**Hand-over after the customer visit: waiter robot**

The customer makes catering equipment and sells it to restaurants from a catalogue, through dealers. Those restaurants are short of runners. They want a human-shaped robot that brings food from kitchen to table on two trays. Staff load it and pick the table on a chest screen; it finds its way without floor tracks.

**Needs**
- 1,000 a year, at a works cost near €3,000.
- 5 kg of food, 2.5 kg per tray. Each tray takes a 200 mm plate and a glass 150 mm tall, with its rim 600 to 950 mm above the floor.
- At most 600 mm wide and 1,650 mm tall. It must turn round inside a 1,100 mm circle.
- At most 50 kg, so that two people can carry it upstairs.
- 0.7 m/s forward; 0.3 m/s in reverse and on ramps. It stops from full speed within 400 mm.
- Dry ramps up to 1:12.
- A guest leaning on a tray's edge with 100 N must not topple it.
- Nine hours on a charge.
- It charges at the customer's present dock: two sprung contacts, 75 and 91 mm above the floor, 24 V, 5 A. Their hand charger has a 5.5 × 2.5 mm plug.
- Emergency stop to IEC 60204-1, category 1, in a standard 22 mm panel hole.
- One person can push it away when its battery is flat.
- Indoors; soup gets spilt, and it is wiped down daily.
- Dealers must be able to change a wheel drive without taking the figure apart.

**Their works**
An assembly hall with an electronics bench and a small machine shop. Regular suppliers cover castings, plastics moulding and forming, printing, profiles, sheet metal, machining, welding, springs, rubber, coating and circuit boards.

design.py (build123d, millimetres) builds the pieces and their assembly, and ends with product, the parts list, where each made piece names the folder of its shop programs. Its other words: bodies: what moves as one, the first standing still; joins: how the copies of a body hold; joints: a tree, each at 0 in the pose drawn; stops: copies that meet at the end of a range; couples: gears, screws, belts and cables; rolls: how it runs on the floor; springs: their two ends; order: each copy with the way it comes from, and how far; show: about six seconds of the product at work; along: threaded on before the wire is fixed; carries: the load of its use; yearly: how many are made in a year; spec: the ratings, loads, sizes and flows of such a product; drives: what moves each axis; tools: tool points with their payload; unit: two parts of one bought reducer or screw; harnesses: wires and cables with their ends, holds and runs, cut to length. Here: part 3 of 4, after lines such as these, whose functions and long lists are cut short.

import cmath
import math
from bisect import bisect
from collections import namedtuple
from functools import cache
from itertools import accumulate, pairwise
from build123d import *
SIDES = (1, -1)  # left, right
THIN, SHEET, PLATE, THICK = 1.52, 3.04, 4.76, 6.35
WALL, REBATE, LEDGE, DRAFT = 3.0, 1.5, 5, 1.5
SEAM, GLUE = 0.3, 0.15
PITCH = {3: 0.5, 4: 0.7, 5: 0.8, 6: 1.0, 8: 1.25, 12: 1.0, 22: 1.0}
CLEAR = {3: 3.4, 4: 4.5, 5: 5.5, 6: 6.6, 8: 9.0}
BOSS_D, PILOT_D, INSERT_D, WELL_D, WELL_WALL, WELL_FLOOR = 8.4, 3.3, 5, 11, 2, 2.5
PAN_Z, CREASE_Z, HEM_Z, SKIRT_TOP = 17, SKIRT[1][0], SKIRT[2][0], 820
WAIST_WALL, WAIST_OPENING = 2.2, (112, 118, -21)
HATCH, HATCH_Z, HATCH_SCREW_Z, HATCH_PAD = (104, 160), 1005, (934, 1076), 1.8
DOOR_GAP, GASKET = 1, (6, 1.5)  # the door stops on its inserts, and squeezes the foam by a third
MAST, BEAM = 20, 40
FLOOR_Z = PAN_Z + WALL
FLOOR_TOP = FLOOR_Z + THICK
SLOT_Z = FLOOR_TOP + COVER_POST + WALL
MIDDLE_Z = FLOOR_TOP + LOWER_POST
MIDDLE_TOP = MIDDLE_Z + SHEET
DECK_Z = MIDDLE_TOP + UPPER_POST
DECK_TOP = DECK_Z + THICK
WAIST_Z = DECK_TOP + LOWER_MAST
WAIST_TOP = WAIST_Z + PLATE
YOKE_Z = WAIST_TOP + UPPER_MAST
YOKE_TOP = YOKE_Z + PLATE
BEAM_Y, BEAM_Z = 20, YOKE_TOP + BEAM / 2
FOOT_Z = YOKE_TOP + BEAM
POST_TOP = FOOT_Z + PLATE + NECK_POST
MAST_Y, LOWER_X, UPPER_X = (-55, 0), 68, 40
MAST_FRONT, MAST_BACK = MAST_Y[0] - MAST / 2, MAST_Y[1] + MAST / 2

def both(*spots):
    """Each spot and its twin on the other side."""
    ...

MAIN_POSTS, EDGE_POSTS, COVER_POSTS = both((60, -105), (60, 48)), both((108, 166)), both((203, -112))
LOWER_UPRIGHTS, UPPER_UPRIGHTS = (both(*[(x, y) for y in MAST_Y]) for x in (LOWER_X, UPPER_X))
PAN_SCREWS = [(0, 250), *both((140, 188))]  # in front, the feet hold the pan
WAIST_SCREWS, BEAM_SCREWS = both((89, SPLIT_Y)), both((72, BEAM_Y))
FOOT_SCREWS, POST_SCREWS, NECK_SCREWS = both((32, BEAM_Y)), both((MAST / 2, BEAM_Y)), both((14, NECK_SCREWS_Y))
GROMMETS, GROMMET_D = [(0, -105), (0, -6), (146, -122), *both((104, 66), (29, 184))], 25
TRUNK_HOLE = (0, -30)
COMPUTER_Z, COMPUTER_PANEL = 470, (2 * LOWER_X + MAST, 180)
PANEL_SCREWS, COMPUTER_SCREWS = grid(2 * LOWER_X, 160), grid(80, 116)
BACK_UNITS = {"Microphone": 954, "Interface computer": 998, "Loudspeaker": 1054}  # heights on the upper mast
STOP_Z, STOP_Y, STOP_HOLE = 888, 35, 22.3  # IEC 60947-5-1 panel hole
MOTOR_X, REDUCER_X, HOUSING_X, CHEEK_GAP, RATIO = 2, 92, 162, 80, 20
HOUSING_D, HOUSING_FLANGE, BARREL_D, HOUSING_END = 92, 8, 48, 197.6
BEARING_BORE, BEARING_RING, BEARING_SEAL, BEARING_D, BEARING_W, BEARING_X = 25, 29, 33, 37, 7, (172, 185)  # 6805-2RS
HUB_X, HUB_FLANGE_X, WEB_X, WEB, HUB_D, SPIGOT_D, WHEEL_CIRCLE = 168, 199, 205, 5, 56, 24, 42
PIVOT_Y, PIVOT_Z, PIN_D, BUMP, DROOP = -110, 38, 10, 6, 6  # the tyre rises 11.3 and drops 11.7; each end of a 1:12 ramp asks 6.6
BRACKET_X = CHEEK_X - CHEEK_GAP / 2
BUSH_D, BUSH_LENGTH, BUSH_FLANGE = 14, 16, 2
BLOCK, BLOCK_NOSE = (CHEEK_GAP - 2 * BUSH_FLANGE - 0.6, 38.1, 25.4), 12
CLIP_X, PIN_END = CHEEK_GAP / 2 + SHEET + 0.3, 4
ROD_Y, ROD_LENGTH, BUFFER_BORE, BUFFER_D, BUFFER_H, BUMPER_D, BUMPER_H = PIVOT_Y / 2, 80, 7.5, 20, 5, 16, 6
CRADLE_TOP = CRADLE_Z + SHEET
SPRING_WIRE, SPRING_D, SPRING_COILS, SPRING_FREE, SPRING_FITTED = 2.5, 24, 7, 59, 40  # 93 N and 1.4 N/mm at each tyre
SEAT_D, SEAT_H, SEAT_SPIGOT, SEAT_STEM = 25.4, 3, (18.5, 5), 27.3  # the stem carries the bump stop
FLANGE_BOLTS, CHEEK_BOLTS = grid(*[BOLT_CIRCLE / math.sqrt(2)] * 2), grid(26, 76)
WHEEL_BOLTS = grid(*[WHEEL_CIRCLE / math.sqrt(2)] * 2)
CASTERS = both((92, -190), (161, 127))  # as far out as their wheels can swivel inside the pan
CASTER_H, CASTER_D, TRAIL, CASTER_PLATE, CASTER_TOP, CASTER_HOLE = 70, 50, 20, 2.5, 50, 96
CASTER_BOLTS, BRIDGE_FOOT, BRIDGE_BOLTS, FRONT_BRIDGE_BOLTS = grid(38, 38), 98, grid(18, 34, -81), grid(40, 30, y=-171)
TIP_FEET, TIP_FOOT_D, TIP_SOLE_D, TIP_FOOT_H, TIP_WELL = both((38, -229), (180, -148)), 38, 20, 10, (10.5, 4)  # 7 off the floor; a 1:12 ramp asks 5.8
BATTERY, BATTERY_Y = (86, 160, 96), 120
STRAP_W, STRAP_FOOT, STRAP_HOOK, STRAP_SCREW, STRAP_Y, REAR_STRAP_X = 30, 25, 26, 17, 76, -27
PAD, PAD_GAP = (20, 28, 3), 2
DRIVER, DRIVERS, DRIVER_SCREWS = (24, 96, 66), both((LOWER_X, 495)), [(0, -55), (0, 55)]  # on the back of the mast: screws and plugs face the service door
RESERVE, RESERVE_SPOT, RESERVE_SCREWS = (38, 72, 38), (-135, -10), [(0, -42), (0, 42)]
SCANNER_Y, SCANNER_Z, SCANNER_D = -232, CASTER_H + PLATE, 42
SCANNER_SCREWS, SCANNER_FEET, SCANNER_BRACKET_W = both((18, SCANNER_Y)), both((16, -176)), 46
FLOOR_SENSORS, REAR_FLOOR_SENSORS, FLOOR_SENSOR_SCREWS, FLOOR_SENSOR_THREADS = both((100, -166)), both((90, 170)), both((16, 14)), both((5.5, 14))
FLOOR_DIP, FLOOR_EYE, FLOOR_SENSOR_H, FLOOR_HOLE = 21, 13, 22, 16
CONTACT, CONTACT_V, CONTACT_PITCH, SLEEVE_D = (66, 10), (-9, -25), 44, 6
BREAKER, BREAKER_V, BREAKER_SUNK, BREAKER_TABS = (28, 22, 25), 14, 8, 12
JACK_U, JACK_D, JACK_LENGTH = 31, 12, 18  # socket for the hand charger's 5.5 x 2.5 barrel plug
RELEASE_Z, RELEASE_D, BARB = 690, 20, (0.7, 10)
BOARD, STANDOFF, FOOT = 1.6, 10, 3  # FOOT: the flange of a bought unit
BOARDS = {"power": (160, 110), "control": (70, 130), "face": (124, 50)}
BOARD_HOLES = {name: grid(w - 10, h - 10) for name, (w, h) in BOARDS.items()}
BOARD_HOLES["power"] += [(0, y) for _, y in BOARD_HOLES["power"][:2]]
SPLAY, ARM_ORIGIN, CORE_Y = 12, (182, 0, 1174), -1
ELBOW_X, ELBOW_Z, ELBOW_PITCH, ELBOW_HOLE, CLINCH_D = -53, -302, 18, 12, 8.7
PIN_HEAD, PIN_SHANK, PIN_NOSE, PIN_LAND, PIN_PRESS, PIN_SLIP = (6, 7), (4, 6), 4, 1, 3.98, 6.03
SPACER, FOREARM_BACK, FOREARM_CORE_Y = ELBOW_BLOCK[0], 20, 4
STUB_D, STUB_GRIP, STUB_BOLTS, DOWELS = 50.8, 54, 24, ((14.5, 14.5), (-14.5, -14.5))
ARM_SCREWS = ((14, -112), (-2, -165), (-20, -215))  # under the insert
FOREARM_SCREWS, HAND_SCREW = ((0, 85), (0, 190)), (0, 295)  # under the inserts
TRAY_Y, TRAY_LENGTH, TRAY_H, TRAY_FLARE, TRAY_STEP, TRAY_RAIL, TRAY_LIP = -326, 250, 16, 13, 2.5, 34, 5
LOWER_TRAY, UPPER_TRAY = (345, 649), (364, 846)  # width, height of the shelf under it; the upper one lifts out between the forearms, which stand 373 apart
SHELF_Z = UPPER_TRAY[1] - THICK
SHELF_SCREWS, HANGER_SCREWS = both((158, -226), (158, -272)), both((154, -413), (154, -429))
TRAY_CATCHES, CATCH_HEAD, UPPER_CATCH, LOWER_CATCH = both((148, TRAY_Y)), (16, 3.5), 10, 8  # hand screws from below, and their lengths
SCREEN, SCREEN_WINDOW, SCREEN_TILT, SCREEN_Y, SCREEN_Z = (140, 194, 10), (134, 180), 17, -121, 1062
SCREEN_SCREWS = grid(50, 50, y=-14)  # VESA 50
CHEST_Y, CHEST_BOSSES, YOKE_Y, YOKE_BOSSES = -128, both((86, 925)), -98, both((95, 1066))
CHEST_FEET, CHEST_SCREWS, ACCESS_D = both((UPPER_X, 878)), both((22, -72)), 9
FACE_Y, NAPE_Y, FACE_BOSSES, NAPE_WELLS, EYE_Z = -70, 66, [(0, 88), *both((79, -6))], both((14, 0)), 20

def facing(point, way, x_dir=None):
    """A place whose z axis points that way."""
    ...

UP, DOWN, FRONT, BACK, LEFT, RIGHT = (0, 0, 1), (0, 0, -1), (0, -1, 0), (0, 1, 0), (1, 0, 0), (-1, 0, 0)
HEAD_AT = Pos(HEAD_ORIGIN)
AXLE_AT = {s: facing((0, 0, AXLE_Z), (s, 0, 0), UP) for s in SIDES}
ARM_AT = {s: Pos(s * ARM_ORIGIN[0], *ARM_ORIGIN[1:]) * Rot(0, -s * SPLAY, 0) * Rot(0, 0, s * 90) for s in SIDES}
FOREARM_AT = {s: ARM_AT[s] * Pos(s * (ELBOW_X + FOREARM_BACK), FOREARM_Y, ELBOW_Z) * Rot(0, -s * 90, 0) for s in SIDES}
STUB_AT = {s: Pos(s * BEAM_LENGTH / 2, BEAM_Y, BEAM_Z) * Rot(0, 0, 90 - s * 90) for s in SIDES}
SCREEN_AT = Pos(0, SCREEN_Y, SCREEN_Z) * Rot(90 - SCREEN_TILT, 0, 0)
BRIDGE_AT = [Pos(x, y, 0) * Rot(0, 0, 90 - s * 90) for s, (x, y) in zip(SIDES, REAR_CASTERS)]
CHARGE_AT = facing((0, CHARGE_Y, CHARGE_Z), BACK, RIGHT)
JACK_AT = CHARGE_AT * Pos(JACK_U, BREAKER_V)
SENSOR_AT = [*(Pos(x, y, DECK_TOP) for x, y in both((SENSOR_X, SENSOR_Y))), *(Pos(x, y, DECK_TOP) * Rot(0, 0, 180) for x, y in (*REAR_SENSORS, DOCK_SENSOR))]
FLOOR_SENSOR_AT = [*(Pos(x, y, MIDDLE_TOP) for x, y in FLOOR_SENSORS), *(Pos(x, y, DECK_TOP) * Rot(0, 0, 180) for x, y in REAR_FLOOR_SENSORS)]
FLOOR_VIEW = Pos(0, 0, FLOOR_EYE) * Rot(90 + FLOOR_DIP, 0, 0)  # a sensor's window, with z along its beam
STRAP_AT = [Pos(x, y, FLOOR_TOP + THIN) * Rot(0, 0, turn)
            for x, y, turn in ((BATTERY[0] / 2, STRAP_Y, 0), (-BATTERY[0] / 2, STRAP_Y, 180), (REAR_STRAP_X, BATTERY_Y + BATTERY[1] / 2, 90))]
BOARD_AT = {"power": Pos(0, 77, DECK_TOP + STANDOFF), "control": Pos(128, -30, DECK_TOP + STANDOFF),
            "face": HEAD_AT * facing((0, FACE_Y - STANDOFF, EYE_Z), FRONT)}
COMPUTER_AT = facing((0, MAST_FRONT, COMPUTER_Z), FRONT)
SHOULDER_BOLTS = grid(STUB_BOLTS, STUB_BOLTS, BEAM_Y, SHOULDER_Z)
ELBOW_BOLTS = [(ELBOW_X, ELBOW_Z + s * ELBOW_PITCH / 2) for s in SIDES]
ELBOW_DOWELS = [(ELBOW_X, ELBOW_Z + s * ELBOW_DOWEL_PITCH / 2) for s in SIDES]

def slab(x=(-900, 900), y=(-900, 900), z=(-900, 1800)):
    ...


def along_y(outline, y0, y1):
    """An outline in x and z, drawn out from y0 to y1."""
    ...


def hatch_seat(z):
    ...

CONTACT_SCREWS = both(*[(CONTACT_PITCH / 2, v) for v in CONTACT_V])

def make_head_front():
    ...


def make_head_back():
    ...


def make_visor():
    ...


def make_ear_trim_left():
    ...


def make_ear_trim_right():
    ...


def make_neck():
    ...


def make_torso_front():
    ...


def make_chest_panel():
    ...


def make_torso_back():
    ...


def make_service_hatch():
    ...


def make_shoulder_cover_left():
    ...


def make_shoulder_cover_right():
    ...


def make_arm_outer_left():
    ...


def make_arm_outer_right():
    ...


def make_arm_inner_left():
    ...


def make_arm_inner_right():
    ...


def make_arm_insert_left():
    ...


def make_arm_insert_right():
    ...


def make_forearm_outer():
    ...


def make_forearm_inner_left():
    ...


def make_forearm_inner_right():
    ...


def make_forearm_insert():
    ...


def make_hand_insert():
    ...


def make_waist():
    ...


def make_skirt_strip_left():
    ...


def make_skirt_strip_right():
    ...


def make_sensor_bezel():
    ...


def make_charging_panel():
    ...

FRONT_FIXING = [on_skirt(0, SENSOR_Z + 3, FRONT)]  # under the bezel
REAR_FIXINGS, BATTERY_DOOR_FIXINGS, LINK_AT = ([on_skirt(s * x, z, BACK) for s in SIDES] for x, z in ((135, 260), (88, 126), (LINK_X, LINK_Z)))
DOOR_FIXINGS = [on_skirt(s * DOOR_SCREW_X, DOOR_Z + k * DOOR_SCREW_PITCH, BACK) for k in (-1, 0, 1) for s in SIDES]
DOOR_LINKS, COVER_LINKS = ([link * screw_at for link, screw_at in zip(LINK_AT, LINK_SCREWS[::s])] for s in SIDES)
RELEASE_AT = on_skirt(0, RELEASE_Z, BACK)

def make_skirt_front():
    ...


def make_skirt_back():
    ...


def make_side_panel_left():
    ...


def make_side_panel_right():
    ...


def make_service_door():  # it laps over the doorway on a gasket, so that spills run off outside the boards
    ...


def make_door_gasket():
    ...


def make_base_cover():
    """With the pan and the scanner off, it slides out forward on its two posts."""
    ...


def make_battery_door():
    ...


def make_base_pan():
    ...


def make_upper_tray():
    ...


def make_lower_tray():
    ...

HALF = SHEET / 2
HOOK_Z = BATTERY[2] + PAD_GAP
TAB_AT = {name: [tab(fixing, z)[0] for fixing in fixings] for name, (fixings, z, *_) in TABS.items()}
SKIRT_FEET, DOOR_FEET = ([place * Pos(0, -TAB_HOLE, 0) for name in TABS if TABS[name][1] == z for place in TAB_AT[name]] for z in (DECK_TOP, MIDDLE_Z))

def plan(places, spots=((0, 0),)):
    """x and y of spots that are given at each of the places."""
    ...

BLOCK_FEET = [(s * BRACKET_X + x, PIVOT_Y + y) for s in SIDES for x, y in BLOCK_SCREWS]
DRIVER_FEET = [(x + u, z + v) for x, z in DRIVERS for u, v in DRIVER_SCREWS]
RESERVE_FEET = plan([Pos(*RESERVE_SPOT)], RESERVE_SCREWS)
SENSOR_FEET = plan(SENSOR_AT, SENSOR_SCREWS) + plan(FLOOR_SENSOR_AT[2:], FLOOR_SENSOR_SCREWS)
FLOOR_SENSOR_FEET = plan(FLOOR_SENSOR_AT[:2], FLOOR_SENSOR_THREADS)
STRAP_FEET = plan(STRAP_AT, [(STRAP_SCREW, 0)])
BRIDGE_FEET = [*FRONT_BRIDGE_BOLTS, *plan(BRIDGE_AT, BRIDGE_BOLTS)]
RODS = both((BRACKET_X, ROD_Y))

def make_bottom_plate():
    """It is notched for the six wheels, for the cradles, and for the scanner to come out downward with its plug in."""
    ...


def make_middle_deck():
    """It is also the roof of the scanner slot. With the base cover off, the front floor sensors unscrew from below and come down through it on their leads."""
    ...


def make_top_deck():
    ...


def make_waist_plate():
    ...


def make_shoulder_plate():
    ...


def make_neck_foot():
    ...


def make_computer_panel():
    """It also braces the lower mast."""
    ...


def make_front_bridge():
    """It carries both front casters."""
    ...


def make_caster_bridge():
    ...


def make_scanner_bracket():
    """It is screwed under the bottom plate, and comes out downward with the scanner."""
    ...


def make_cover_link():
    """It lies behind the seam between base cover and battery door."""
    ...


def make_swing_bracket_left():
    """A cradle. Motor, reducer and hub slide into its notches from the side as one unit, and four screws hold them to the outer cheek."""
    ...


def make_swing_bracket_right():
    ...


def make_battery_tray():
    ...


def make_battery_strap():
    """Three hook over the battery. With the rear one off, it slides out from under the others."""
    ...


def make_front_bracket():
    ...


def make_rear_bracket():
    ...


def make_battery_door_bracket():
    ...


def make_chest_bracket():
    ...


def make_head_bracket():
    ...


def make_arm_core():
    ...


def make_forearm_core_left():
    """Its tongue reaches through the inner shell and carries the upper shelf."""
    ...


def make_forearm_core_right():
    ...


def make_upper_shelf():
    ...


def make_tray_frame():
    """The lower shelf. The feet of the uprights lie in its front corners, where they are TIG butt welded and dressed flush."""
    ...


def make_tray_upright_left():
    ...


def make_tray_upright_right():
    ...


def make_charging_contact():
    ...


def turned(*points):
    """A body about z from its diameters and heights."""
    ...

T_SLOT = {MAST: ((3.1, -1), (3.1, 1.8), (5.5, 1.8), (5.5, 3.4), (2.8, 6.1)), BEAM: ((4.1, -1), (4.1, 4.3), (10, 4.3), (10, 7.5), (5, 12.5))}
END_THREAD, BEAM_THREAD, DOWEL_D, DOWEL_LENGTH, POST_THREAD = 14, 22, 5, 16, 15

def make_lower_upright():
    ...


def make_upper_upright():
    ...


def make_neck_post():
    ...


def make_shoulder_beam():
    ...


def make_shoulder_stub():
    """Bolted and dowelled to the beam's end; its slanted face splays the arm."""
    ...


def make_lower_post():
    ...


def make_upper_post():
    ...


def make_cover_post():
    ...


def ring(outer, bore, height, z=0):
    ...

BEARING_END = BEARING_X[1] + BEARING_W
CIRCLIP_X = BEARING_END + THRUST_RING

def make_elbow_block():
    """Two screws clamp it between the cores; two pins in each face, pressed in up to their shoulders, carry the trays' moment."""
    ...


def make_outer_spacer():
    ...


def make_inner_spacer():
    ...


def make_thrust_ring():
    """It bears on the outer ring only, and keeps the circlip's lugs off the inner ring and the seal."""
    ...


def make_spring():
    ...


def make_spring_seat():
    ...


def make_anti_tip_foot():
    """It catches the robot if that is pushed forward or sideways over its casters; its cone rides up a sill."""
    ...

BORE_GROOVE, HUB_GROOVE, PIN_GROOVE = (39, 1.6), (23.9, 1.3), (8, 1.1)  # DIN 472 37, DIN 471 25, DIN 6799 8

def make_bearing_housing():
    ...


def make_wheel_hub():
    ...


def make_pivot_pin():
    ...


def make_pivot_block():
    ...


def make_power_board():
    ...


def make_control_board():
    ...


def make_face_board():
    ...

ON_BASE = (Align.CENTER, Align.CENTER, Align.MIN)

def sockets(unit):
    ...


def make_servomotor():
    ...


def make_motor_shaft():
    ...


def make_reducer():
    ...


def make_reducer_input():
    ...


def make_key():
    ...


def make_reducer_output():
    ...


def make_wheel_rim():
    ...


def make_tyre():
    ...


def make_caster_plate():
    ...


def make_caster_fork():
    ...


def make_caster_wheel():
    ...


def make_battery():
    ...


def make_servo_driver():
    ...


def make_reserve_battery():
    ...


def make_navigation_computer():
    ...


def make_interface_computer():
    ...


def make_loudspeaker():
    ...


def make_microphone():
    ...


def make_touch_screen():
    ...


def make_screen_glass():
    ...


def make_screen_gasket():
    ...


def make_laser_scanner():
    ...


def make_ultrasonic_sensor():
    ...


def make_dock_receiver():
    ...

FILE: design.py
def make_floor_sensor():
    with BuildPart() as part:
        add([slab((-10, 10), (-10, 24), (0, FLOOR_SENSOR_H)), slab((-20, 20), (10, 18), (0, FOOT))])
        split(bisect_by=Plane(FLOOR_VIEW), keep=Keep.BOTTOM)
        with Locations(*FLOOR_SENSOR_SCREWS):
            Hole(CLEAR[3] / 2)
        with Locations(*FLOOR_SENSOR_THREADS):
            Hole(3 / 2, 7)
        add(sockets("Floor sensor"), mode=Mode.SUBTRACT)
    return part.part


def barbs(across, panel, width):
    """The two sprung barbs of a snap-in case, which catch behind the panel."""
    proud, length = BARB
    root, face = across / 2 - 0.5, -panel - 0.1
    return [along_y(Wire.make_polygon([(s * root, face), (s * (across / 2 + proud), face), (s * root, face - length)]), -width / 2, width / 2) for s in SIDES]


def make_breaker():
    width, height, depth = BREAKER
    with BuildPart() as part:
        Box(*BREAKER, align=(Align.CENTER, Align.CENTER, Align.MAX))
        Box(width + 4, height + 3, 2, align=ON_BASE)
        with Locations(Pos(0, 0, 1.5) * Rot(0, 10, 0)):
            Box(width - 6, height - 6, 5)
        add(barbs(width, WELL_FLOOR, 8))
        add([slab((x - 0.4, x + 0.4), (-3.15, 3.15), (-depth - 8, -depth)) for x in (BREAKER_TABS / 2, -BREAKER_TABS / 2)])  # 6.3 tabs
    return part.part


def make_charger_socket():
    return turned((0, 0), (2.5, 0), (2.5, -8), (5.7, -8), (5.7, 2), (14, 2), (15, 0), (JACK_D, 0), (JACK_D, -JACK_LENGTH), (0, -JACK_LENGTH))


def make_release_button():
    with BuildPart() as part:
        add(turned((0, 3.5), (14, 3), (14, 2), (23, 2), (23, 0), (RELEASE_D - 0.2, 0), (RELEASE_D - 0.2, -20), (0, -20)))
        add([Rot(0, 0, 90) * barb for barb in barbs(RELEASE_D - 0.2, WALL, 4)])
        add([slab((x - 0.25, x + 0.25), (-2.4, 2.4), (-27, -20)) for x in (5, -5)])  # 4.8 tabs
    return part.part


def make_stop_button():
    with BuildPart() as part:
        add(turned((0, 28), (26, 27), (40, 22), (40, 16), (22, 14), (22, 8), (29, 8), (29, 0), (22, 0), (22, -16), (20, -16), (20, -30), (0, -30)))
        add([slab((x - 0.25, x + 0.25), (-2.4, 2.4), (-37, -30)) for x in (5, -5)])  # 4.8 tabs
    return part.part


def grommet(plate):
    return turned((19, -2), (GROMMET_D, -2), (GROMMET_D + 2.5, 0), (GROMMET_D, 0), (GROMMET_D, plate), (GROMMET_D + 4, plate), (GROMMET_D + 4, plate + 2), (19, plate + 2))


def tray_catch(length):
    """A flat knurled screw that holds a tray down and turns by hand."""
    across, high = CATCH_HEAD
    return turned((0, -length), (3.2, -length), (4, 0.5 - length), (4, 0), (across, 0), (across, high), (0, high))


def make_battery_pad():
    with BuildPart() as part:
        Box(*PAD, align=ON_BASE)
    return part.part


def make_tie_mount():
    with BuildPart() as part:
        Box(19, 19, 1.5, align=ON_BASE)
        Box(8, 12, 5, align=ON_BASE)
        add(slab((-5, 5), (-2.5, 2.5), (1.5, 3.5)), mode=Mode.SUBTRACT)
    return part.part


# ======== Standard parts
HEADS = {"ISO4762": {4: (7, 4, 3), 5: (8.5, 5, 4), 6: (10, 6, 5), 8: (13, 8, 6)}, "ISO7380": {3: (5.7, 1.65, 2), 4: (7.6, 2.2, 2.5), 5: (9.5, 2.75, 3), 6: (10.5, 3.3, 4)},
         "ISO10642": {3: (6.7, 0, 2), 5: (11.2, 0, 3)}, "TAPPING": {4.2: (8, 3.5, 2.8)}}  # diameter, height, key
SCREW_KINDS = {"Cap screw": "ISO4762", "Button screw": "ISO7380", "Countersunk screw": "ISO10642", "Tapping screw": "TAPPING"}


def standard(name):
    kind, _, size = name.rpartition(" ")
    return f"{SCREW_KINDS[kind]} {size}"


@cache
def screw(name):
    norm, size = standard(name).split()
    d, length = map(float, size.lstrip("M").split("x"))
    across, high, key = HEADS[norm][d]
    head = {"ISO4762": [(d, 0), (across, 0), (across, 0.9 * high), (0.9 * across, high)], "ISO10642": [(d, (d - across) / 2), (across, 0)]}.get(
        norm, [(d, 0), (across, 0), (across, 0.15 * high), (0.8 * across, 0.65 * high), (0.5 * across, high)])
    with BuildPart() as part:
        add(turned((0, -length), (0.8 * d, -length), (d, 0.12 * d - length), *head, (0, high)))
        with BuildSketch(Plane.XY.offset(high)):
            RegularPolygon(key / 2, 6, major_radius=False)
        extrude(amount=-0.55 * key, mode=Mode.SUBTRACT)
    return part.part


def nut(d, flats, height, collar=0):
    with BuildPart() as part:
        with BuildSketch():
            RegularPolygon(flats / 2, 6, major_radius=False)
            Circle(d / 2, mode=Mode.SUBTRACT)
        extrude(amount=height)
        if collar:
            add(ring(0.9 * flats, d, collar, height))
    return part.part


def slot_nut(size, thread, length=12):
    """A T-slot nut under the lips of a profile whose face is at z = 0."""
    neck_half, lip = T_SLOT[size][1]
    with BuildPart() as part:
        with BuildSketch(Plane.XZ):
            half = [(neck_half - 0.15, -0.6), (neck_half - 0.15, -lip), (neck_half + 1.9, -lip), (neck_half + 1.9, -lip - 1.6), (neck_half + 0.1, -lip - 3.4)]
            Polygon(*half[::-1], *((-x, z) for x, z in half), align=None)
        extrude(amount=length / 2, both=True)
        Hole(thread / 2)
    return part.part


def make_ball_nut():
    """A T-slot nut for the mast. Its sprung ball presses on the slot's floor, so it stays at its height without its screw."""
    ball_d, ball_y, floor = 3, 5, T_SLOT[MAST][-1][1]
    with BuildPart() as part:
        add(slot_nut(MAST, 5, 15))
        with Locations((0, ball_y, ball_d / 2 - floor)):
            Sphere(ball_d / 2)
    return part.part


def circlip(outer, bore, thick, gap, lugs=None):
    """lugs: the outer and inner diameter of the two eyes for the pliers."""
    with BuildPart() as part:
        add(ring(outer, bore, thick))
        if lugs:
            add(ring(*lugs, thick) & slab((0, outer), (-gap / 2 - 5, gap / 2 + 5)))
            with Locations(*[(math.sqrt((sum(lugs) / 4) ** 2 - y ** 2), y) for y in (gap / 2 + 2.5, -gap / 2 - 2.5)]):
                Hole(1)
        add(slab((0, outer), (-gap / 2, gap / 2)), mode=Mode.SUBTRACT)
    return part.part


def make_bearing_outer_ring():
    with BuildPart() as part:
        add([ring(BEARING_D, BEARING_SEAL, BEARING_W), ring(BEARING_D, BEARING_RING, BEARING_W - 0.6, 0.3)])
    return part.part


def make_guide_bolt():
    with BuildPart() as part:
        with BuildSketch():
            RegularPolygon(13 / 2, 6, major_radius=False)
        extrude(amount=5.3)
        add(turned((0, 0), (8, 0), (8, 0.6 - ROD_LENGTH), (6.8, -ROD_LENGTH), (0, -ROD_LENGTH)))
    return part.part


def locating_pin(diamond=False):
    """Its shoulder lies at z = 0. The lands of a diamond pin point along x, square to the line between the pins."""
    (head, high), (shank, deep) = PIN_HEAD, PIN_SHANK
    with BuildPart() as part:
        add(turned((0, -deep), (shank - 0.6, -deep), (shank, 1.2 - deep), (shank, 0), (head, 0), (head, high - PIN_NOSE), (head - 2, high), (0, high)))
        if diamond:
            with BuildSketch():
                for s in SIDES:
                    flank = [(-head, PIN_LAND / 2 - 0.3 * head), (0, PIN_LAND / 2 + 0.3 * head), (head, PIN_LAND / 2 - 0.3 * head), (0, 2 * head)]
                    Polygon(*[(s * x, s * y) for x, y in flank], align=None)
            extrude(amount=high, mode=Mode.SUBTRACT)
    return part.part


def standoff(d, flats, length):
    with BuildPart() as part:
        add(nut(d, flats, length))
        add(ring(d, 0, length - 2, -5))
    return part.part


def make_bush():
    return turned((PIN_D, BUSH_FLANGE), (18, BUSH_FLANGE), (18, 0), (BUSH_D + 0.03, 0), (BUSH_D + 0.03, -BUSH_LENGTH), (PIN_D, -BUSH_LENGTH))


# ======== Where the copies stand
def on_level(spots, z, way=UP):
    return [facing((x, y, z), way) for x, y in spots]


def on_wall(spots, y, way):
    return [facing((x, y, z), way) for x, z in spots]


def on_axles(spots, x, way=UP):
    return [AXLE_AT[s] * place for s in SIDES for place in on_level(spots, x, way)]


def on_limbs(limb_at, spots, y, way):
    return [limb_at[s] * facing((s * x, y, z), way) for s in SIDES for x, z in spots]


def within(places, spots):
    return [place * spot for place in places for spot in spots]


def copies(piece, places):
    return [place * piece for place in places]


MIDDLE, AXLES = [(0, 0)], list(AXLE_AT.values())
CASTER_AT = on_level(CASTERS, 0)
PIVOTS = [facing((s * BRACKET_X, PIVOT_Y, PIVOT_Z), (s, 0, 0)) for s in SIDES]
PIVOT_ENDS = [facing((s * BRACKET_X, PIVOT_Y, PIVOT_Z), (end, 0, 0), DOWN) for s in SIDES for end in SIDES]
BEARING_AT = within(AXLES, [Pos(0, 0, x) for x in BEARING_X])
ELBOW_PIN_AT = [[ARM_AT[s] * facing((s * x, y, z), way) for s in SIDES for y, way in ((CORE_Y, FRONT), (CORE_Y + SPACER, BACK))] for x, z in ELBOW_DOWELS]
SEAT_Z = CRADLE_TOP + SPRING_FITTED + SEAT_H
BOARD_FEET = {name: within([BOARD_AT[name]], on_level(BOARD_HOLES[name], 0)) for name in BOARDS}
UNIT_AT = {"Battery": [Pos(0, BATTERY_Y, FLOOR_TOP + THIN)], "Servo driver": [facing((x, MAST_BACK, z), BACK, RIGHT) for x, z in DRIVERS],
           "Reserve battery": on_level([RESERVE_SPOT], DECK_TOP),
           "Ultrasonic sensor": SENSOR_AT[:-1], "Dock receiver": SENSOR_AT[-1:], "Floor sensor": FLOOR_SENSOR_AT,
           "Laser scanner": [Pos(0, SCANNER_Y, SCANNER_Z)], "Navigation computer": [facing((0, MAST_FRONT, COMPUTER_Z), BACK, RIGHT)],
           "Touch screen": [SCREEN_AT], **{unit: [facing((0, MAST_BACK, z), BACK, RIGHT)] for unit, z in BACK_UNITS.items()}}
BACK_UNIT_SCREWS, BACK_SCREWS = both(*[(UPPER_X, z) for z in BACK_UNITS.values()]), both((UPPER_X, STOP_Z))
YOKE_SCREWS = [(x, BEAM_Z) for x, _ in BEAM_SCREWS]
ALONG_BEAM = [Rot(0, 0, 90)]
TOP_TIES, MIDDLE_TIES = ((80, -150, -45), (54, -126, 90), (30, 147, 90), (100, 124, 45), (158, 66, 0)), both((42, -130, 90))  # x, y, turn
TIE_MOUNTS = [(x, y, z, turn) for z, ties in ((DECK_TOP, TOP_TIES), (MIDDLE_TOP, MIDDLE_TIES)) for x, y, turn in ties]
GLUED_FRONT, GLUED_BACK = Pos(0, -GLUE, 0), Pos(0, GLUE, 0)

FIXINGS = {  # what each set of fasteners holds: the fastener and its seats. Screws in metal get threadlocker, except those that carry current or turn by hand
    "casters": ("Button screw M5x8", within(CASTER_AT, on_level(CASTER_BOLTS, CASTER_H - CASTER_PLATE, DOWN))),
    "bridges": ("Button screw M5x10", on_level(BRIDGE_FEET, FLOOR_TOP + PLATE)),
    "blocks and posts": ("Button screw M6x16", on_level([*BLOCK_FEET, *MAIN_POSTS, *EDGE_POSTS], FLOOR_Z, DOWN)),
    "cover posts": ("Button screw M4x12", on_level(COVER_POSTS, FLOOR_Z, DOWN)),
    "guides": ("Guide bolt", on_level(RODS, FLOOR_Z, DOWN)),
    "motors": ("Cap screw M4x16", on_axles(FLANGE_BOLTS, REDUCER_X - 7, DOWN)),
    "housings": ("Cap screw M5x16", on_axles(FLANGE_BOLTS, HOUSING_X + HOUSING_FLANGE)),
    "drive units": ("Cap screw M5x12", on_axles(CHEEK_BOLTS, HOUSING_X + HOUSING_FLANGE)),
    "wheels": ("Button screw M5x10", on_axles(WHEEL_BOLTS, WEB_X + WEB)),
    "strap": ("Button screw M5x8", on_level(STRAP_FEET, FLOOR_TOP + 2 * THIN)),
    "scanner": ("Button screw M3x8", on_level(SCANNER_SCREWS, SCANNER_Z - SHEET, DOWN)),
    "scanner bracket": ("Button screw M4x8", on_level(SCANNER_FEET, FLOOR_Z - SHEET, DOWN)),
    "pan": ("Button screw M4x8", on_level(PAN_SCREWS, PAN_Z, DOWN)),
    "feet": ("Button screw M5x12", on_level(TIP_FEET, PAN_Z - TIP_WELL[1], DOWN)),
    "contact sleeves": ("Contact sleeve", within([CHARGE_AT], on_level(CONTACT_SCREWS, 0, DOWN))),
    "contacts": ("Button screw M4x8", within([CHARGE_AT], on_level(CONTACT_SCREWS, -WELL_FLOOR - 0.8, DOWN))),
    "contact washers": ("Washer M4", within([CHARGE_AT], on_level(CONTACT_SCREWS, -WELL_FLOOR, DOWN))),
    "cover front": ("Button screw M4x12", on_level(COVER_POSTS, SLOT_Z)),
    "door brackets": ("Button screw M4x8", on_level(plan(DOOR_FEET), MIDDLE_TOP)),
    "cover links": ("Button screw M4x8", COVER_LINKS),
    "battery door": ("Button screw M4x8", BATTERY_DOOR_FIXINGS + DOOR_LINKS),
    "middle deck": ("Button screw M6x16", on_level(EDGE_POSTS, MIDDLE_TOP)),
    "floor sensors": ("Countersunk screw M3x8", on_level(FLOOR_SENSOR_FEET, MIDDLE_Z, DOWN)),
    "mast foot": ("Cap screw M5x16", on_level(LOWER_UPRIGHTS, DECK_Z, DOWN)),
    "top deck": ("Button screw M6x16", on_level(MAIN_POSTS, DECK_TOP)),
    "skirt brackets": ("Button screw M4x10", within(SKIRT_FEET, [Pos(0, 0, PLATE)])),
    "sensors": ("Button screw M3x8", on_level(SENSOR_FEET, DECK_TOP + FOOT)),
    "reserve": ("Button screw M3x8", on_level(RESERVE_FEET, DECK_TOP + FOOT)),
    "board feet": ("Standoff", within(BOARD_FEET["power"] + BOARD_FEET["control"], [Pos(0, 0, -STANDOFF)])),
    "boards": ("Button screw M3x6", within(BOARD_FEET["power"] + BOARD_FEET["control"], [Pos(0, 0, BOARD)])),
    "panel nuts": ("Slot nut 6 M5", within([COMPUTER_AT], on_level(PANEL_SCREWS, 0))),
    "computer panel": ("Button screw M5x10", within([COMPUTER_AT], on_level(PANEL_SCREWS, PLATE))),
    "computer": ("Button screw M4x8", within(UNIT_AT["Navigation computer"], on_level(COMPUTER_SCREWS, FOOT))),
    "upper mast": ("Cap screw M5x16", on_level(UPPER_UPRIGHTS, WAIST_Z, DOWN)),
    "waist plate": ("Countersunk screw M5x16", on_level(LOWER_UPRIGHTS, WAIST_TOP)),
    "lowest nuts": ("Slot nut 6 M5", on_wall(CHEST_FEET, MAST_FRONT, FRONT) + on_wall(BACK_SCREWS, MAST_BACK, BACK)),
    "unit nuts": ("Slot nut 6 M5", on_wall(BACK_UNIT_SCREWS, MAST_BACK, BACK)),
    "back units": ("Button screw M5x8", on_wall(BACK_UNIT_SCREWS, MAST_BACK + FOOT, BACK)),
    "driver nuts": ("Slot nut 6 M5", on_wall(DRIVER_FEET, MAST_BACK, BACK)),
    "drivers": ("Button screw M5x8", on_wall(DRIVER_FEET, MAST_BACK + FOOT, BACK)),
    "skirt front": ("Countersunk screw M3x8", FRONT_FIXING),
    "skirt back": ("Button screw M4x8", REAR_FIXINGS),
    "door inserts": ("Insert M4", within(DOOR_FIXINGS, [Pos(0, 0, DOOR_GAP)])),
    "service door": ("Button screw M4x8", within(DOOR_FIXINGS, [Pos(0, 0, DOOR_GAP + WALL)])),
    "waist": ("Button screw M4x8", on_level(WAIST_SCREWS, WAIST_TOP + WAIST_WALL)),
    "shoulder plate": ("Countersunk screw M5x16", on_level(UPPER_UPRIGHTS, YOKE_TOP)),
    "beam nuts": ("Slot nut 8 M6", within(on_level(BEAM_SCREWS, YOKE_TOP, DOWN), ALONG_BEAM)),
    "neck and back nuts": ("Slot nut 8 M5", within(on_level(FOOT_SCREWS, FOOT_Z) + on_wall(YOKE_SCREWS, BEAM_Y + BEAM / 2, BACK), ALONG_BEAM)),

    "beam": ("Button screw M6x16", on_level(BEAM_SCREWS, YOKE_Z, DOWN)),
    "screen": ("Button screw M4x8", within([SCREEN_AT], on_level(SCREEN_SCREWS, -SCREEN[2] - SHEET, DOWN))),
    "chest foot": ("Button screw M5x8", on_wall(CHEST_FEET, MAST_FRONT - SHEET, FRONT)),
    "chest top": ("Button screw M4x8", on_level(CHEST_SCREWS, YOKE_TOP + SHEET)),
    "torso front": ("Tapping screw 4.2x13", on_wall(CHEST_BOSSES, CHEST_Y + SHEET, BACK) + on_wall(YOKE_BOSSES, YOKE_Y + PLATE, BACK)),
    "torso back": ("Button screw M5x8", on_wall(BACK_SCREWS, MAST_BACK + WELL_FLOOR, BACK)),
    "shoulder blades": ("Button screw M5x12", on_wall(YOKE_SCREWS, BEAM_Y + BEAM / 2 + WELL_FLOOR, BACK)),
    "hatch": ("Tapping screw 4.2x16", [facing((0, hatch_seat(z) + HATCH_PAD, z), BACK) for z in HATCH_SCREW_Z]),
    "neck post": ("Countersunk screw M5x16", on_level(POST_SCREWS, FOOT_Z, DOWN)),
    "neck foot": ("Cap screw M5x16", on_level(FOOT_SCREWS, FOOT_Z + PLATE)),
    "neck": ("Tapping screw 4.2x13", on_level(NECK_SCREWS, POST_TOP + SHEET)),
    "head bracket": ("Cap screw M5x16", on_level(POST_SCREWS, POST_TOP + SHEET)),
    "face feet": ("Standoff", within(BOARD_FEET["face"], [Pos(0, 0, -STANDOFF)])),
    "face": ("Button screw M3x6", within(BOARD_FEET["face"], [Pos(0, 0, BOARD)])),
    "head front": ("Tapping screw 4.2x13", within([HEAD_AT], on_wall(FACE_BOSSES, FACE_Y + SHEET, BACK))),
    "head back": ("Button screw M3x6", within([HEAD_AT], on_wall(NAPE_WELLS, NAPE_Y + WELL_FLOOR, BACK))),
    "stubs": ("Cap screw M8x70", within(STUB_AT.values(), [facing((STUB_GRIP, 0, 0), (1, 0, 0))])),
    "shoulders": ("Button screw M6x16", on_limbs(ARM_AT, SHOULDER_BOLTS, CORE_Y - PLATE, FRONT)),
    "elbows": ("Button screw M6x40", on_limbs(ARM_AT, ELBOW_BOLTS, CORE_Y - PLATE, FRONT)),
    "elbow nuts": ("Clinch nut", on_limbs(ARM_AT, ELBOW_BOLTS, CORE_Y + SPACER + SHEET, BACK)),
    "arms": ("Tapping screw 4.2x16", on_limbs(ARM_AT, ARM_SCREWS, CORE_Y - PLATE - WELL_FLOOR, FRONT)),
    "forearms": ("Tapping screw 4.2x16", on_limbs(FOREARM_AT, FOREARM_SCREWS, FOREARM_CORE_Y - WELL_FLOOR, FRONT)),
    "hands": ("Tapping screw 4.2x16", on_limbs(FOREARM_AT, [HAND_SCREW], FOREARM_CORE_Y + SHEET + WELL_FLOOR, BACK)),
    "hangers": ("Button screw M5x10", on_level(HANGER_SCREWS, SHELF_Z - PLATE, DOWN)),
    "shelf": ("Button screw M5x8", on_level(SHELF_SCREWS, SHELF_Z - SHEET, DOWN)),
    "tray inserts": ("Insert M4", [place for _, z in (UPPER_TRAY, LOWER_TRAY) for place in on_level(TRAY_CATCHES, z + WALL - 4, DOWN)]),
    "upper tray": ("Upper tray catch", on_level(TRAY_CATCHES, SHELF_Z, DOWN)),
    "lower tray": ("Lower tray catch", on_level(TRAY_CATCHES, LOWER_TRAY[1] - PLATE, DOWN)),
}


def seats(name):
    return [place for fastener, places in FIXINGS.values() if fastener == name for place in places]


def screws(name):
    return copies(screw(name), seats(name))


if __name__ == "__main__":
    assembly = Compound(children=[
        Pos(0, 0, FLOOR_Z) * make_bottom_plate(),  # Bottom plate-1
        Pos(0, 0, MIDDLE_Z) * make_middle_deck(),  # Middle deck-1
        Pos(0, 0, DECK_Z) * make_top_deck(),  # Top deck-1
        *copies(make_lower_post(), on_level([*MAIN_POSTS, *EDGE_POSTS], FLOOR_TOP)),  # Lower post
        *copies(make_upper_post(), on_level(MAIN_POSTS, MIDDLE_TOP)),  # Upper post
        *copies(make_cover_post(), on_level(COVER_POSTS, FLOOR_TOP)),  # Cover post
        *copies(ring(6, 0, 25, -25), on_level(MAIN_POSTS, MIDDLE_Z + HALF + 25 / 2)),  # Post stud
        Pos(0, 0, 0) * make_front_bridge(),  # Front bridge-1
        *copies(make_caster_bridge(), BRIDGE_AT),  # Caster bridge
        *copies(make_caster_plate(), CASTER_AT),  # Caster plate
        *copies(make_caster_fork(), CASTER_AT),  # Caster fork
        *copies(make_caster_wheel(), within(CASTER_AT, [facing((0, TRAIL, CASTER_D / 2), (1, 0, 0))])),  # Caster wheel
        *copies(make_pivot_block(), on_level(both((BRACKET_X, PIVOT_Y)), FLOOR_TOP)),  # Pivot block
        *copies(make_bush(), within(PIVOT_ENDS, [Pos(0, 0, BLOCK[0] / 2)])),  # Pivot bush
        *copies(make_pivot_pin(), PIVOTS),  # Pivot pin
        *copies(circlip(16, PIN_GROOVE[0], 1, 7), within(PIVOT_ENDS, [Pos(0, 0, CLIP_X + 0.05)])),  # Pin clip
        Pos(0, 0, 0) * make_swing_bracket_left(),  # Swing bracket left-1
        Pos(0, 0, 0) * make_swing_bracket_right(),  # Swing bracket right-1
        *copies(make_guide_bolt(), seats("Guide bolt")),  # Guide bolt
        *copies(ring(BUFFER_D, BUFFER_BORE, BUFFER_H), on_level(RODS, FLOOR_TOP)),  # Rebound buffer
        *copies(ring(BUMPER_D, BUFFER_BORE, BUMPER_H), on_level(RODS, SEAT_Z - SEAT_H - SEAT_STEM, DOWN)),  # Bump stop
        *copies(make_spring(), on_level(RODS, CRADLE_TOP)),  # Spring
        *copies(make_spring_seat(), on_level(RODS, SEAT_Z, DOWN)),  # Spring seat
        *copies(nut(8, 13, 6.8, 2.4), on_level(RODS, SEAT_Z)),  # Lock nut M8
        *copies(make_servomotor(), AXLES),  # Servomotor
        *copies(make_motor_shaft(), AXLES),  # Motor shaft
        *copies(make_reducer(), AXLES),  # Reducer
        *copies(make_reducer_input(), AXLES),  # Reducer input
        *copies(make_reducer_output(), AXLES),  # Reducer output
        *copies(make_key(), AXLES),  # Key
        *copies(make_bearing_housing(), AXLES),  # Bearing housing
        *copies(make_bearing_outer_ring(), BEARING_AT),  # Bearing outer ring
        *copies(ring(BEARING_RING - 0.2, BEARING_BORE, BEARING_W), BEARING_AT),  # Bearing inner ring
        *copies(make_outer_spacer(), on_axles(MIDDLE, BEARING_X[0] + BEARING_W)),  # Outer spacer
        *copies(make_inner_spacer(), on_axles(MIDDLE, BEARING_X[0] + BEARING_W)),  # Inner spacer
        *copies(make_thrust_ring(), on_axles(MIDDLE, BEARING_END)),  # Thrust ring
        *copies(circlip(BORE_GROOVE[0], 31.8, 1.5, 8, (BORE_GROOVE[0], 28)), on_axles(MIDDLE, CIRCLIP_X)),  # Bore circlip
        *copies(circlip(29.9, HUB_GROOVE[0], 1.2, 3, (32.7, HUB_GROOVE[0])), on_axles(MIDDLE, BEARING_X[0] - 1.2)),  # Hub circlip
        *copies(make_wheel_hub(), AXLES),  # Wheel hub
        *copies(make_wheel_rim(), AXLES),  # Wheel rim
        *copies(make_tyre(), AXLES),  # Tyre
        Pos(0, 0, FLOOR_TOP) * make_battery_tray(),  # Battery tray-1
        UNIT_AT["Battery"][0] * make_battery(),  # Battery-1
        *copies(make_battery_strap(), STRAP_AT),  # Battery strap
        *copies(make_battery_pad(), within(STRAP_AT, on_level([(PAD[0] / 2 + 1 - STRAP_HOOK, 0)], HOOK_Z, DOWN))),  # Battery pad
        Pos(0, 0, 0) * make_scanner_bracket(),  # Scanner bracket-1
        UNIT_AT["Laser scanner"][0] * make_laser_scanner(),  # Laser scanner-1
        *copies(make_servo_driver(), UNIT_AT["Servo driver"]),  # Servo driver
        UNIT_AT["Reserve battery"][0] * make_reserve_battery(),  # Reserve battery-1
        *copies(make_ultrasonic_sensor(), UNIT_AT["Ultrasonic sensor"]),  # Ultrasonic sensor
        UNIT_AT["Dock receiver"][0] * make_dock_receiver(),  # Dock receiver-1
        *copies(make_floor_sensor(), UNIT_AT["Floor sensor"]),  # Floor sensor
        BOARD_AT["power"] * make_power_board(),  # Power board-1
        BOARD_AT["control"] * make_control_board(),  # Control board-1
        Pos(*GROMMETS[0], MIDDLE_Z) * grommet(SHEET),  # Middle deck grommet-1
        *copies(grommet(THICK), on_level(GROMMETS, DECK_Z)),  # Top deck grommet
        *copies(grommet(PLATE), [Pos(*TRUNK_HOLE, z) for z in (WAIST_Z, YOKE_Z)]),  # Mast grommet
        *copies(make_tie_mount(), [Pos(x, y, z) * Rot(0, 0, turn) for x, y, z, turn in TIE_MOUNTS]),  # Tie mount
        Pos(0, 0, 0) * make_base_pan(),  # Base pan-1
        *copies(make_anti_tip_foot(), on_level(TIP_FEET, PAN_Z, DOWN)),  # Anti tip foot
        Pos(0, 0, 0) * make_base_cover(),  # Base cover-1
        Pos(0, 0, 0) * make_battery_door(),  # Battery door-1
        CHARGE_AT * make_charging_panel(),  # Charging panel-1
        *copies(make_charging_contact(), [CHARGE_AT * Pos(0, v) for v in CONTACT_V]),  # Charging contact
        CHARGE_AT * Pos(0, BREAKER_V, -BREAKER_SUNK) * make_breaker(),  # Main switch-1
        JACK_AT * make_charger_socket(),  # Charger socket-1
        JACK_AT * facing((0, 0, -WELL_FLOOR), DOWN) * nut(JACK_D, 14, 3),  # Socket nut-1
        *copies(make_cover_link(), LINK_AT),  # Cover link
        *copies(make_battery_door_bracket(), TAB_AT["Battery door bracket"]),  # Battery door bracket
        TAB_AT["Front bracket"][0] * make_front_bracket(),  # Front bracket-1
        *copies(make_rear_bracket(), TAB_AT["Rear bracket"]),  # Rear bracket
        Pos(0, 0, 0) * make_skirt_front(),  # Skirt front-1
        Pos(0, 0, 0) * make_skirt_back(),  # Skirt back-1
        RELEASE_AT * make_release_button(),  # Release button-1
        Pos(0, 0, 0) * make_door_gasket(),  # Door gasket-1
        Pos(0, 0, 0) * make_service_door(),  # Service door-1
        Pos(0, 0, 0) * make_skirt_strip_left(),  # Skirt strip left-1
        Pos(0, 0, 0) * make_skirt_strip_right(),  # Skirt strip right-1
        Pos(0, 0, 0) * make_side_panel_left(),  # Side panel left-1
        Pos(0, 0, 0) * make_side_panel_right(),  # Side panel right-1
        Pos(0, 0, 0) * make_sensor_bezel(),  # Sensor bezel-1
        *copies(make_lower_upright(), on_level(LOWER_UPRIGHTS, DECK_TOP)),  # Lower upright
        COMPUTER_AT * make_computer_panel(),  # Computer panel-1
        UNIT_AT["Navigation computer"][0] * make_navigation_computer(),  # Navigation computer-1
        Pos(0, 0, WAIST_Z) * make_waist_plate(),  # Waist plate-1
        Pos(0, 0, 0) * make_waist(),  # Waist-1
        *copies(make_upper_upright(), on_level(UPPER_UPRIGHTS, WAIST_TOP)),  # Upper upright
        UNIT_AT["Microphone"][0] * make_microphone(),  # Microphone-1
        UNIT_AT["Interface computer"][0] * make_interface_computer(),  # Interface computer-1
        UNIT_AT["Loudspeaker"][0] * make_loudspeaker(),  # Loudspeaker-1
        Pos(0, 0, 0) * make_shoulder_plate(),  # Shoulder plate-1
        Pos(0, BEAM_Y, BEAM_Z) * make_shoulder_beam(),  # Shoulder beam-1
        Pos(0, 0, 0) * make_chest_bracket(),  # Chest bracket-1
        SCREEN_AT * make_touch_screen(),  # Touch screen-1
        SCREEN_AT * make_screen_gasket(),  # Screen gasket-1
        SCREEN_AT * make_screen_glass(),  # Screen glass-1
        Pos(0, 0, 0) * make_torso_front(),  # Torso front-1
        GLUED_FRONT * make_chest_panel(),  # Chest panel-1
        Pos(0, 0, 0) * make_torso_back(),  # Torso back-1
        facing((0, STOP_Y, STOP_Z), BACK) * make_stop_button(),  # Stop button-1
        facing((0, STOP_Y - WELL_FLOOR, STOP_Z), FRONT) * nut(22, 27, 5),  # Panel nut-1
        Pos(0, 0, 0) * make_service_hatch(),  # Service hatch-1
        Pos(0, BEAM_Y, FOOT_Z) * make_neck_foot(),  # Neck foot-1
        Pos(0, BEAM_Y, FOOT_Z + PLATE) * make_neck_post(),  # Neck post-1
        Pos(0, 0, 0) * make_neck(),  # Neck-1
        HEAD_AT * make_head_bracket(),  # Head bracket-1
        BOARD_AT["face"] * make_face_board(),  # Face board-1
        HEAD_AT * make_head_front(),  # Head front-1
        HEAD_AT * GLUED_FRONT * make_visor(),  # Visor-1
        HEAD_AT * make_head_back(),  # Head back-1
        HEAD_AT * Pos(GLUE, 0, 0) * make_ear_trim_left(),  # Ear trim left-1
        HEAD_AT * Pos(-GLUE, 0, 0) * make_ear_trim_right(),  # Ear trim right-1
        *copies(ring(DOWEL_D, 0, DOWEL_LENGTH), within(STUB_AT.values(), [facing((-DOWEL_LENGTH / 2, y, z), (1, 0, 0)) for y, z in DOWELS])),  # Dowel
        *copies(make_shoulder_stub(), STUB_AT.values()),  # Shoulder stub
        Pos(0, 0, 0) * make_shoulder_cover_left(),  # Shoulder cover left-1
        Pos(0, 0, 0) * make_shoulder_cover_right(),  # Shoulder cover right-1
        *copies(make_arm_core(), [ARM_AT[s] * facing((0, CORE_Y - PLATE / 2, 0), (0, -s, 0), (s, 0, 0)) for s in SIDES]),  # Arm core
        ARM_AT[1] * make_arm_inner_left(),  # Arm inner left-1
        ARM_AT[-1] * make_arm_inner_right(),  # Arm inner right-1
        ARM_AT[1] * make_arm_outer_left(),  # Arm outer left-1
        ARM_AT[-1] * make_arm_outer_right(),  # Arm outer right-1
        ARM_AT[1] * GLUED_FRONT * make_arm_insert_left(),  # Arm insert left-1
        ARM_AT[-1] * GLUED_FRONT * make_arm_insert_right(),  # Arm insert right-1
        *copies(make_elbow_block(), [ARM_AT[s] * facing((s * ELBOW_X, CORE_Y + SPACER / 2, ELBOW_Z), UP, BACK) for s in SIDES]),  # Elbow block
        *copies(locating_pin(), ELBOW_PIN_AT[0]),  # Elbow dowel
        *copies(locating_pin(diamond=True), ELBOW_PIN_AT[1]),  # Diamond pin
        FOREARM_AT[1] * make_forearm_core_left(),  # Forearm core left-1
        FOREARM_AT[-1] * make_forearm_core_right(),  # Forearm core right-1
        *copies(make_forearm_outer(), FOREARM_AT.values()),  # Forearm outer
        FOREARM_AT[1] * make_forearm_inner_left(),  # Forearm inner left-1
        FOREARM_AT[-1] * make_forearm_inner_right(),  # Forearm inner right-1
        *copies(make_forearm_insert(), within(FOREARM_AT.values(), [GLUED_FRONT])),  # Forearm insert
        *copies(make_hand_insert(), within(FOREARM_AT.values(), [GLUED_BACK])),  # Hand insert
        Pos(0, 0, SHELF_Z) * make_upper_shelf(),  # Upper shelf-1
        Pos(0, 0, 0) * make_tray_frame(),  # Tray frame-1
        Pos(0, 0, 0) * make_tray_upright_left(),  # Tray upright left-1
        Pos(0, 0, 0) * make_tray_upright_right(),  # Tray upright right-1
        Pos(0, TRAY_Y, UPPER_TRAY[1]) * make_upper_tray(),  # Upper tray-1
        Pos(0, TRAY_Y, LOWER_TRAY[1]) * make_lower_tray(),  # Lower tray-1
        *copies(standoff(3, 5.5, STANDOFF), seats("Standoff")),  # Standoff
        *copies(ring(INSERT_D, 4, 4, -4), seats("Insert M4")),  # Insert M4
        *copies(tray_catch(UPPER_CATCH), seats("Upper tray catch")),  # Upper tray catch
        *copies(tray_catch(LOWER_CATCH), seats("Lower tray catch")),  # Lower tray catch
        *copies(make_ball_nut(), seats("Slot nut 6 M5")),  # Slot nut 6 M5
        *copies(slot_nut(BEAM, 5), seats("Slot nut 8 M5")),  # Slot nut 8 M5
        *copies(slot_nut(BEAM, 6), seats("Slot nut 8 M6")),  # Slot nut 8 M6
        *copies(turned((6, -0.9), (CLINCH_D, -0.9), (CLINCH_D, 0), (11, 0), (11, 4), (6, 4)), seats("Clinch nut")),  # Clinch nut
        *copies(ring(9, 4.3, 0.8), seats("Washer M4")),  # Washer M4
        *copies(ring(SLEEVE_D, 4.3, WELL_FLOOR), seats("Contact sleeve")),  # Contact sleeve
        *screws("Button screw M3x6"),  # Button screw M3x6
        *screws("Button screw M3x8"),  # Button screw M3x8
        *screws("Button screw M4x8"),  # Button screw M4x8
        *screws("Button screw M4x10"),  # Button screw M4x10
        *screws("Button screw M4x12"),  # Button screw M4x12
        *screws("Button screw M5x8"),  # Button screw M5x8
        *screws("Button screw M5x10"),  # Button screw M5x10
        *screws("Button screw M5x12"),  # Button screw M5x12
        *screws("Button screw M6x16"),  # Button screw M6x16
        *screws("Button screw M6x40"),  # Button screw M6x40
        *screws("Cap screw M4x16"),  # Cap screw M4x16
        *screws("Cap screw M5x12"),  # Cap screw M5x12
        *screws("Cap screw M5x16"),  # Cap screw M5x16
        *screws("Cap screw M8x70"),  # Cap screw M8x70
        *screws("Countersunk screw M3x8"),  # Countersunk screw M3x8
        *screws("Countersunk screw M5x16"),  # Countersunk screw M5x16
        *screws("Tapping screw 4.2x13"),  # Tapping screw 4.2x13
        *screws("Tapping screw 4.2x16"),  # Tapping screw 4.2x16
    ])

# ======== The product
HANDS = ((1, "left", 1), (2, "right", -1))  # copy number, name, side
WHITE, TURQUOISE, GREY, LIGHT_GREY, DARK_GREY = "#f4f4f2 plastic", "#5cc4d6 plastic", "#8e8e8e plastic", "#c4c4c4 plastic", "#4a4a4a plastic"
SHEET_AL, BAR_AL, PROFILE_AL, MILD_STEEL = "aluminium 5052-H32", "aluminium 6061-T6", "aluminium 6063-T6", "mild steel S235"


def pairs(*names):
    return [f"{name} {hand}" for name in names for _, hand, _ in HANDS]


MADE = {
    ("ABS", WHITE): ["Head front", "Head back", "Torso front", "Forearm outer", "Skirt front", "Skirt back", "Base cover", "Sensor bezel", "Service door", "Battery door",
                     *pairs("Arm outer", "Arm inner", "Forearm inner", "Side panel")],
    ("ABS", TURQUOISE): ["Chest panel", *pairs("Skirt strip", "Ear trim")],
    ("ABS", GREY): ["Neck", "Forearm insert", "Hand insert", "Base pan", *pairs("Arm insert")],
    ("ABS", LIGHT_GREY): ["Torso back", "Service hatch", *pairs("Shoulder cover")],
    ("ABS", "#e0e0e0 plastic"): ["Upper tray", "Lower tray"],
    ("ABS", DARK_GREY): ["Waist"],
    ("ABS V0", "black plastic"): ["Charging panel"],
    ("PC", "#0c0c0c plastic"): ["Visor"],  # its tint passes red light
    ("acetal (POM)", "black plastic"): ["Anti tip foot"],
    (MILD_STEEL, "black paint"): ["Bottom plate"],
    (MILD_STEEL, "#e8e8e8 paint"): ["Middle deck"],
    (MILD_STEEL, "zinc steel"): ["Front bridge", "Caster bridge", "Scanner bracket", "Cover link", "Battery tray", "Battery strap", "Arm core", *pairs("Swing bracket", "Forearm core")],
    (SHEET_AL, "aluminium"): ["Top deck", "Waist plate", "Shoulder plate", "Neck foot", "Computer panel", "Front bracket", "Rear bracket",
                              "Battery door bracket", "Chest bracket", "Head bracket"],
    (SHEET_AL, "#e8e8e8 paint"): ["Upper shelf", "Tray frame", *pairs("Tray upright")],
    (PROFILE_AL, "aluminium"): ["Lower upright", "Upper upright", "Neck post", "Shoulder beam"],
    (BAR_AL, "aluminium"): ["Lower post", "Upper post", "Cover post", "Pivot block", "Bearing housing", "Shoulder stub", "Elbow block", "Spring seat"],
    ("steel C45", "blackened steel"): ["Wheel hub", "Pivot pin", "Outer spacer", "Inner spacer", "Thrust ring"],
    ("spring steel", "blackened steel"): ["Spring"],
    ("brass C260", "nickel"): ["Charging contact"],
    ("FR4", "green"): ["Power board", "Control board"],
    ("FR4", "black"): ["Face board"],
}


def threads(size, spots, start, end, male=False):
    return [{"male": male, "d": size, "pitch": PITCH[size], "from": [x, y, start], "to": [x, y, end]} for x, y in spots]


def unit(name, material, finish, grams, **more):
    return {"bought": name, "material": material, "finish": finish, "grams": grams, **more}


MOTOR = "brushless servomotor 24 V 100 W, 60 mm flange, 3000 rpm, 0.32 N m, with Hall sensors, 1000-line encoder and spring-applied brake of 0.32 N m"
REDUCER = f"planetary reducer {RATIO}:1, 60 mm flange"
CASTER = "swivel castor 50 mm, polyurethane, 40 kg"
WHEEL = "drive wheel 165 x 40, rubber on an aluminium rim"
TOUCH_SCREEN = "touch screen 8 inch 800 x 1280, USB-C, 5 V 3 W"
BOUGHT = {
    "Servomotor": unit(MOTOR, "aluminium", "black paint", 1040),
    "Motor shaft": unit(MOTOR, "steel", "steel", 160),
    "Reducer": unit(REDUCER, "steel", "aluminium", 920,
                    threads=threads(4, FLANGE_BOLTS, REDUCER_X, REDUCER_X + 12) + threads(5, FLANGE_BOLTS, HOUSING_X, HOUSING_X - 12)),
    "Reducer input": unit(REDUCER, "steel", "steel", 50),
    "Reducer output": unit(REDUCER, "steel", "steel", 220),
    "Key": unit("parallel key DIN 6885 A 5x5x22", "steel", "steel", 4),
    "Bearing outer ring": {"bought": "BEARING 6805"},
    "Bearing inner ring": {"bought": "BEARING 6805"},
    "Bore circlip": unit("circlip DIN 472 37", "spring steel", "blackened steel", 4, flexible=True),
    "Hub circlip": unit("circlip DIN 471 25", "spring steel", "blackened steel", 2, flexible=True),
    "Wheel rim": unit(WHEEL, "aluminium", "aluminium", 380),
    "Tyre": unit(WHEEL, "rubber", "black rubber", 320),
    "Caster plate": unit(CASTER, "steel", "zinc steel", 75),
    "Caster fork": unit(CASTER, "steel", "zinc steel", 65),
    "Caster wheel": unit(CASTER, "polyurethane", "dark grey plastic", 45),
    "Pivot bush": unit("flanged bush, sintered bronze, 10 x 14 x 18", "sintered bronze", "bronze", 11),
    "Pin clip": {"bought": "DIN6799 8"},
    "Guide bolt": {"bought": f"ISO4017 M8x{ROD_LENGTH}"},
    "Rebound buffer": unit(f"rubber buffer ring {BUFFER_D} x {BUFFER_BORE} x {BUFFER_H}", "rubber", "black rubber", 1.6),
    "Bump stop": unit(f"hollow rubber buffer {BUMPER_D} x {BUFFER_BORE} x {BUMPER_H}", "rubber", "black rubber", 6),
    "Battery": unit("lithium battery pack 24 V 20 Ah with 40 A protection board and thermistor", "PVC", "#2458a8 plastic", 2600),
    "Reserve battery": unit("primary lithium battery pack 24 V 1.5 Ah, 8 x CR123A, with PTC thermistor protection, in a flanged case", "ABS", "black plastic", 165),
    "Battery pad": unit("self-adhesive foam pad 20 x 28 x 3", "foam", "black rubber", 0.3),
    "Servo driver": unit("servo driver 24 V 15 A peak, with CAN and a hard-wired quick-stop input", "aluminium", "black paint", 190),
    "Navigation computer": unit("fanless navigation computer 12 V 15 W", "aluminium", "dark grey paint", 600),
    "Interface computer": unit("interface computer with wireless and audio amplifier 12 V 10 W", "aluminium", "aluminium", 130),
    "Loudspeaker": unit("boxed loudspeaker 4 ohm 5 W", "ABS", "black plastic", 85),
    "Microphone": unit("microphone bar", "ABS", "black plastic", 15),
    "Touch screen": unit(TOUCH_SCREEN, "aluminium", "#c8c8c8 paint", 230, threads=threads(4, SCREEN_SCREWS, -SCREEN[2], 6.5 - SCREEN[2])),
    "Screen gasket": unit(TOUCH_SCREEN, "rubber", "black rubber", 3),
    "Screen glass": unit(TOUCH_SCREEN, "glass", "#14100e plastic", 100),
    "Laser scanner": unit("laser scanner 40 m, USB, 5 V 2.5 W", "ABS", "black plastic", 160, threads=threads(3, [(x, 0) for x, _ in SCANNER_SCREWS], 0, 7)),
    "Ultrasonic sensor": unit("ultrasonic ranger 40 kHz 5 V", "ABS", "black plastic", 14),
    "Dock receiver": unit("two-channel infrared docking receiver 38 kHz 5 V", "ABS", "black plastic", 12),
    "Floor sensor": unit("infrared distance sensor 100 to 800 mm, 5 V, in an angled case", "ABS", "black plastic", 9, threads=threads(3, FLOOR_SENSOR_THREADS, 0, 7)),
    "Main switch": unit("rocker switch with circuit breaker 30 A 32 V DC, snap-in", "PA6", "black plastic", 24),
    "Charger socket": unit("barrel socket 5.5 x 2.5, 30 V 10 A, with leads", "brass", "nickel", 9, threads=threads(JACK_D, MIDDLE, 0, -JACK_LENGTH, True)),
    "Socket nut": unit("panel nut M12 x 1", "brass", "nickel", 1.5, threads=threads(JACK_D, MIDDLE, 0, 3)),
    "Release button": unit("sealed push button 20 mm, normally open, 24 V 3 A, snap-in", "PA6", "black plastic", 9),
    "Door gasket": unit(f"self-adhesive closed-cell foam strip {GASKET[0]} x {GASKET[1]}", "foam", "black rubber", 2),
    "Stop button": unit("emergency stop button 22 mm, normally closed, 24 V 3 A", "PA6", "#c8201a plastic", 35, threads=threads(22, MIDDLE, 0, -16, True)),
    "Panel nut": unit("panel nut M22 x 1", "PA6", "black plastic", 2, threads=threads(22, MIDDLE, 0, 5)),
    **{name: unit(f"rubber grommet {GROMMET_D} for {plate:.0f} mm plate", "rubber", "black rubber", 3)
       for name, plate in (("Middle deck grommet", SHEET), ("Mast grommet", PLATE), ("Top deck grommet", THICK))},
    "Standoff": unit("hexagon standoff M3 x 10, male-female", "brass", "brass", 2, threads=threads(3, MIDDLE, 0, -5, True) + threads(3, MIDDLE, STANDOFF, 3)),
    "Insert M4": {"bought": "INSERT M4x4"},
    **{f"{name} tray catch": unit(f"flat knurled thumb screw M4 x {length}, stainless", "steel", "steel", grams, threads=threads(4, MIDDLE, 0, -length, True))
       for name, length, grams in (("Upper", UPPER_CATCH, 6.5), ("Lower", LOWER_CATCH, 6.3))},
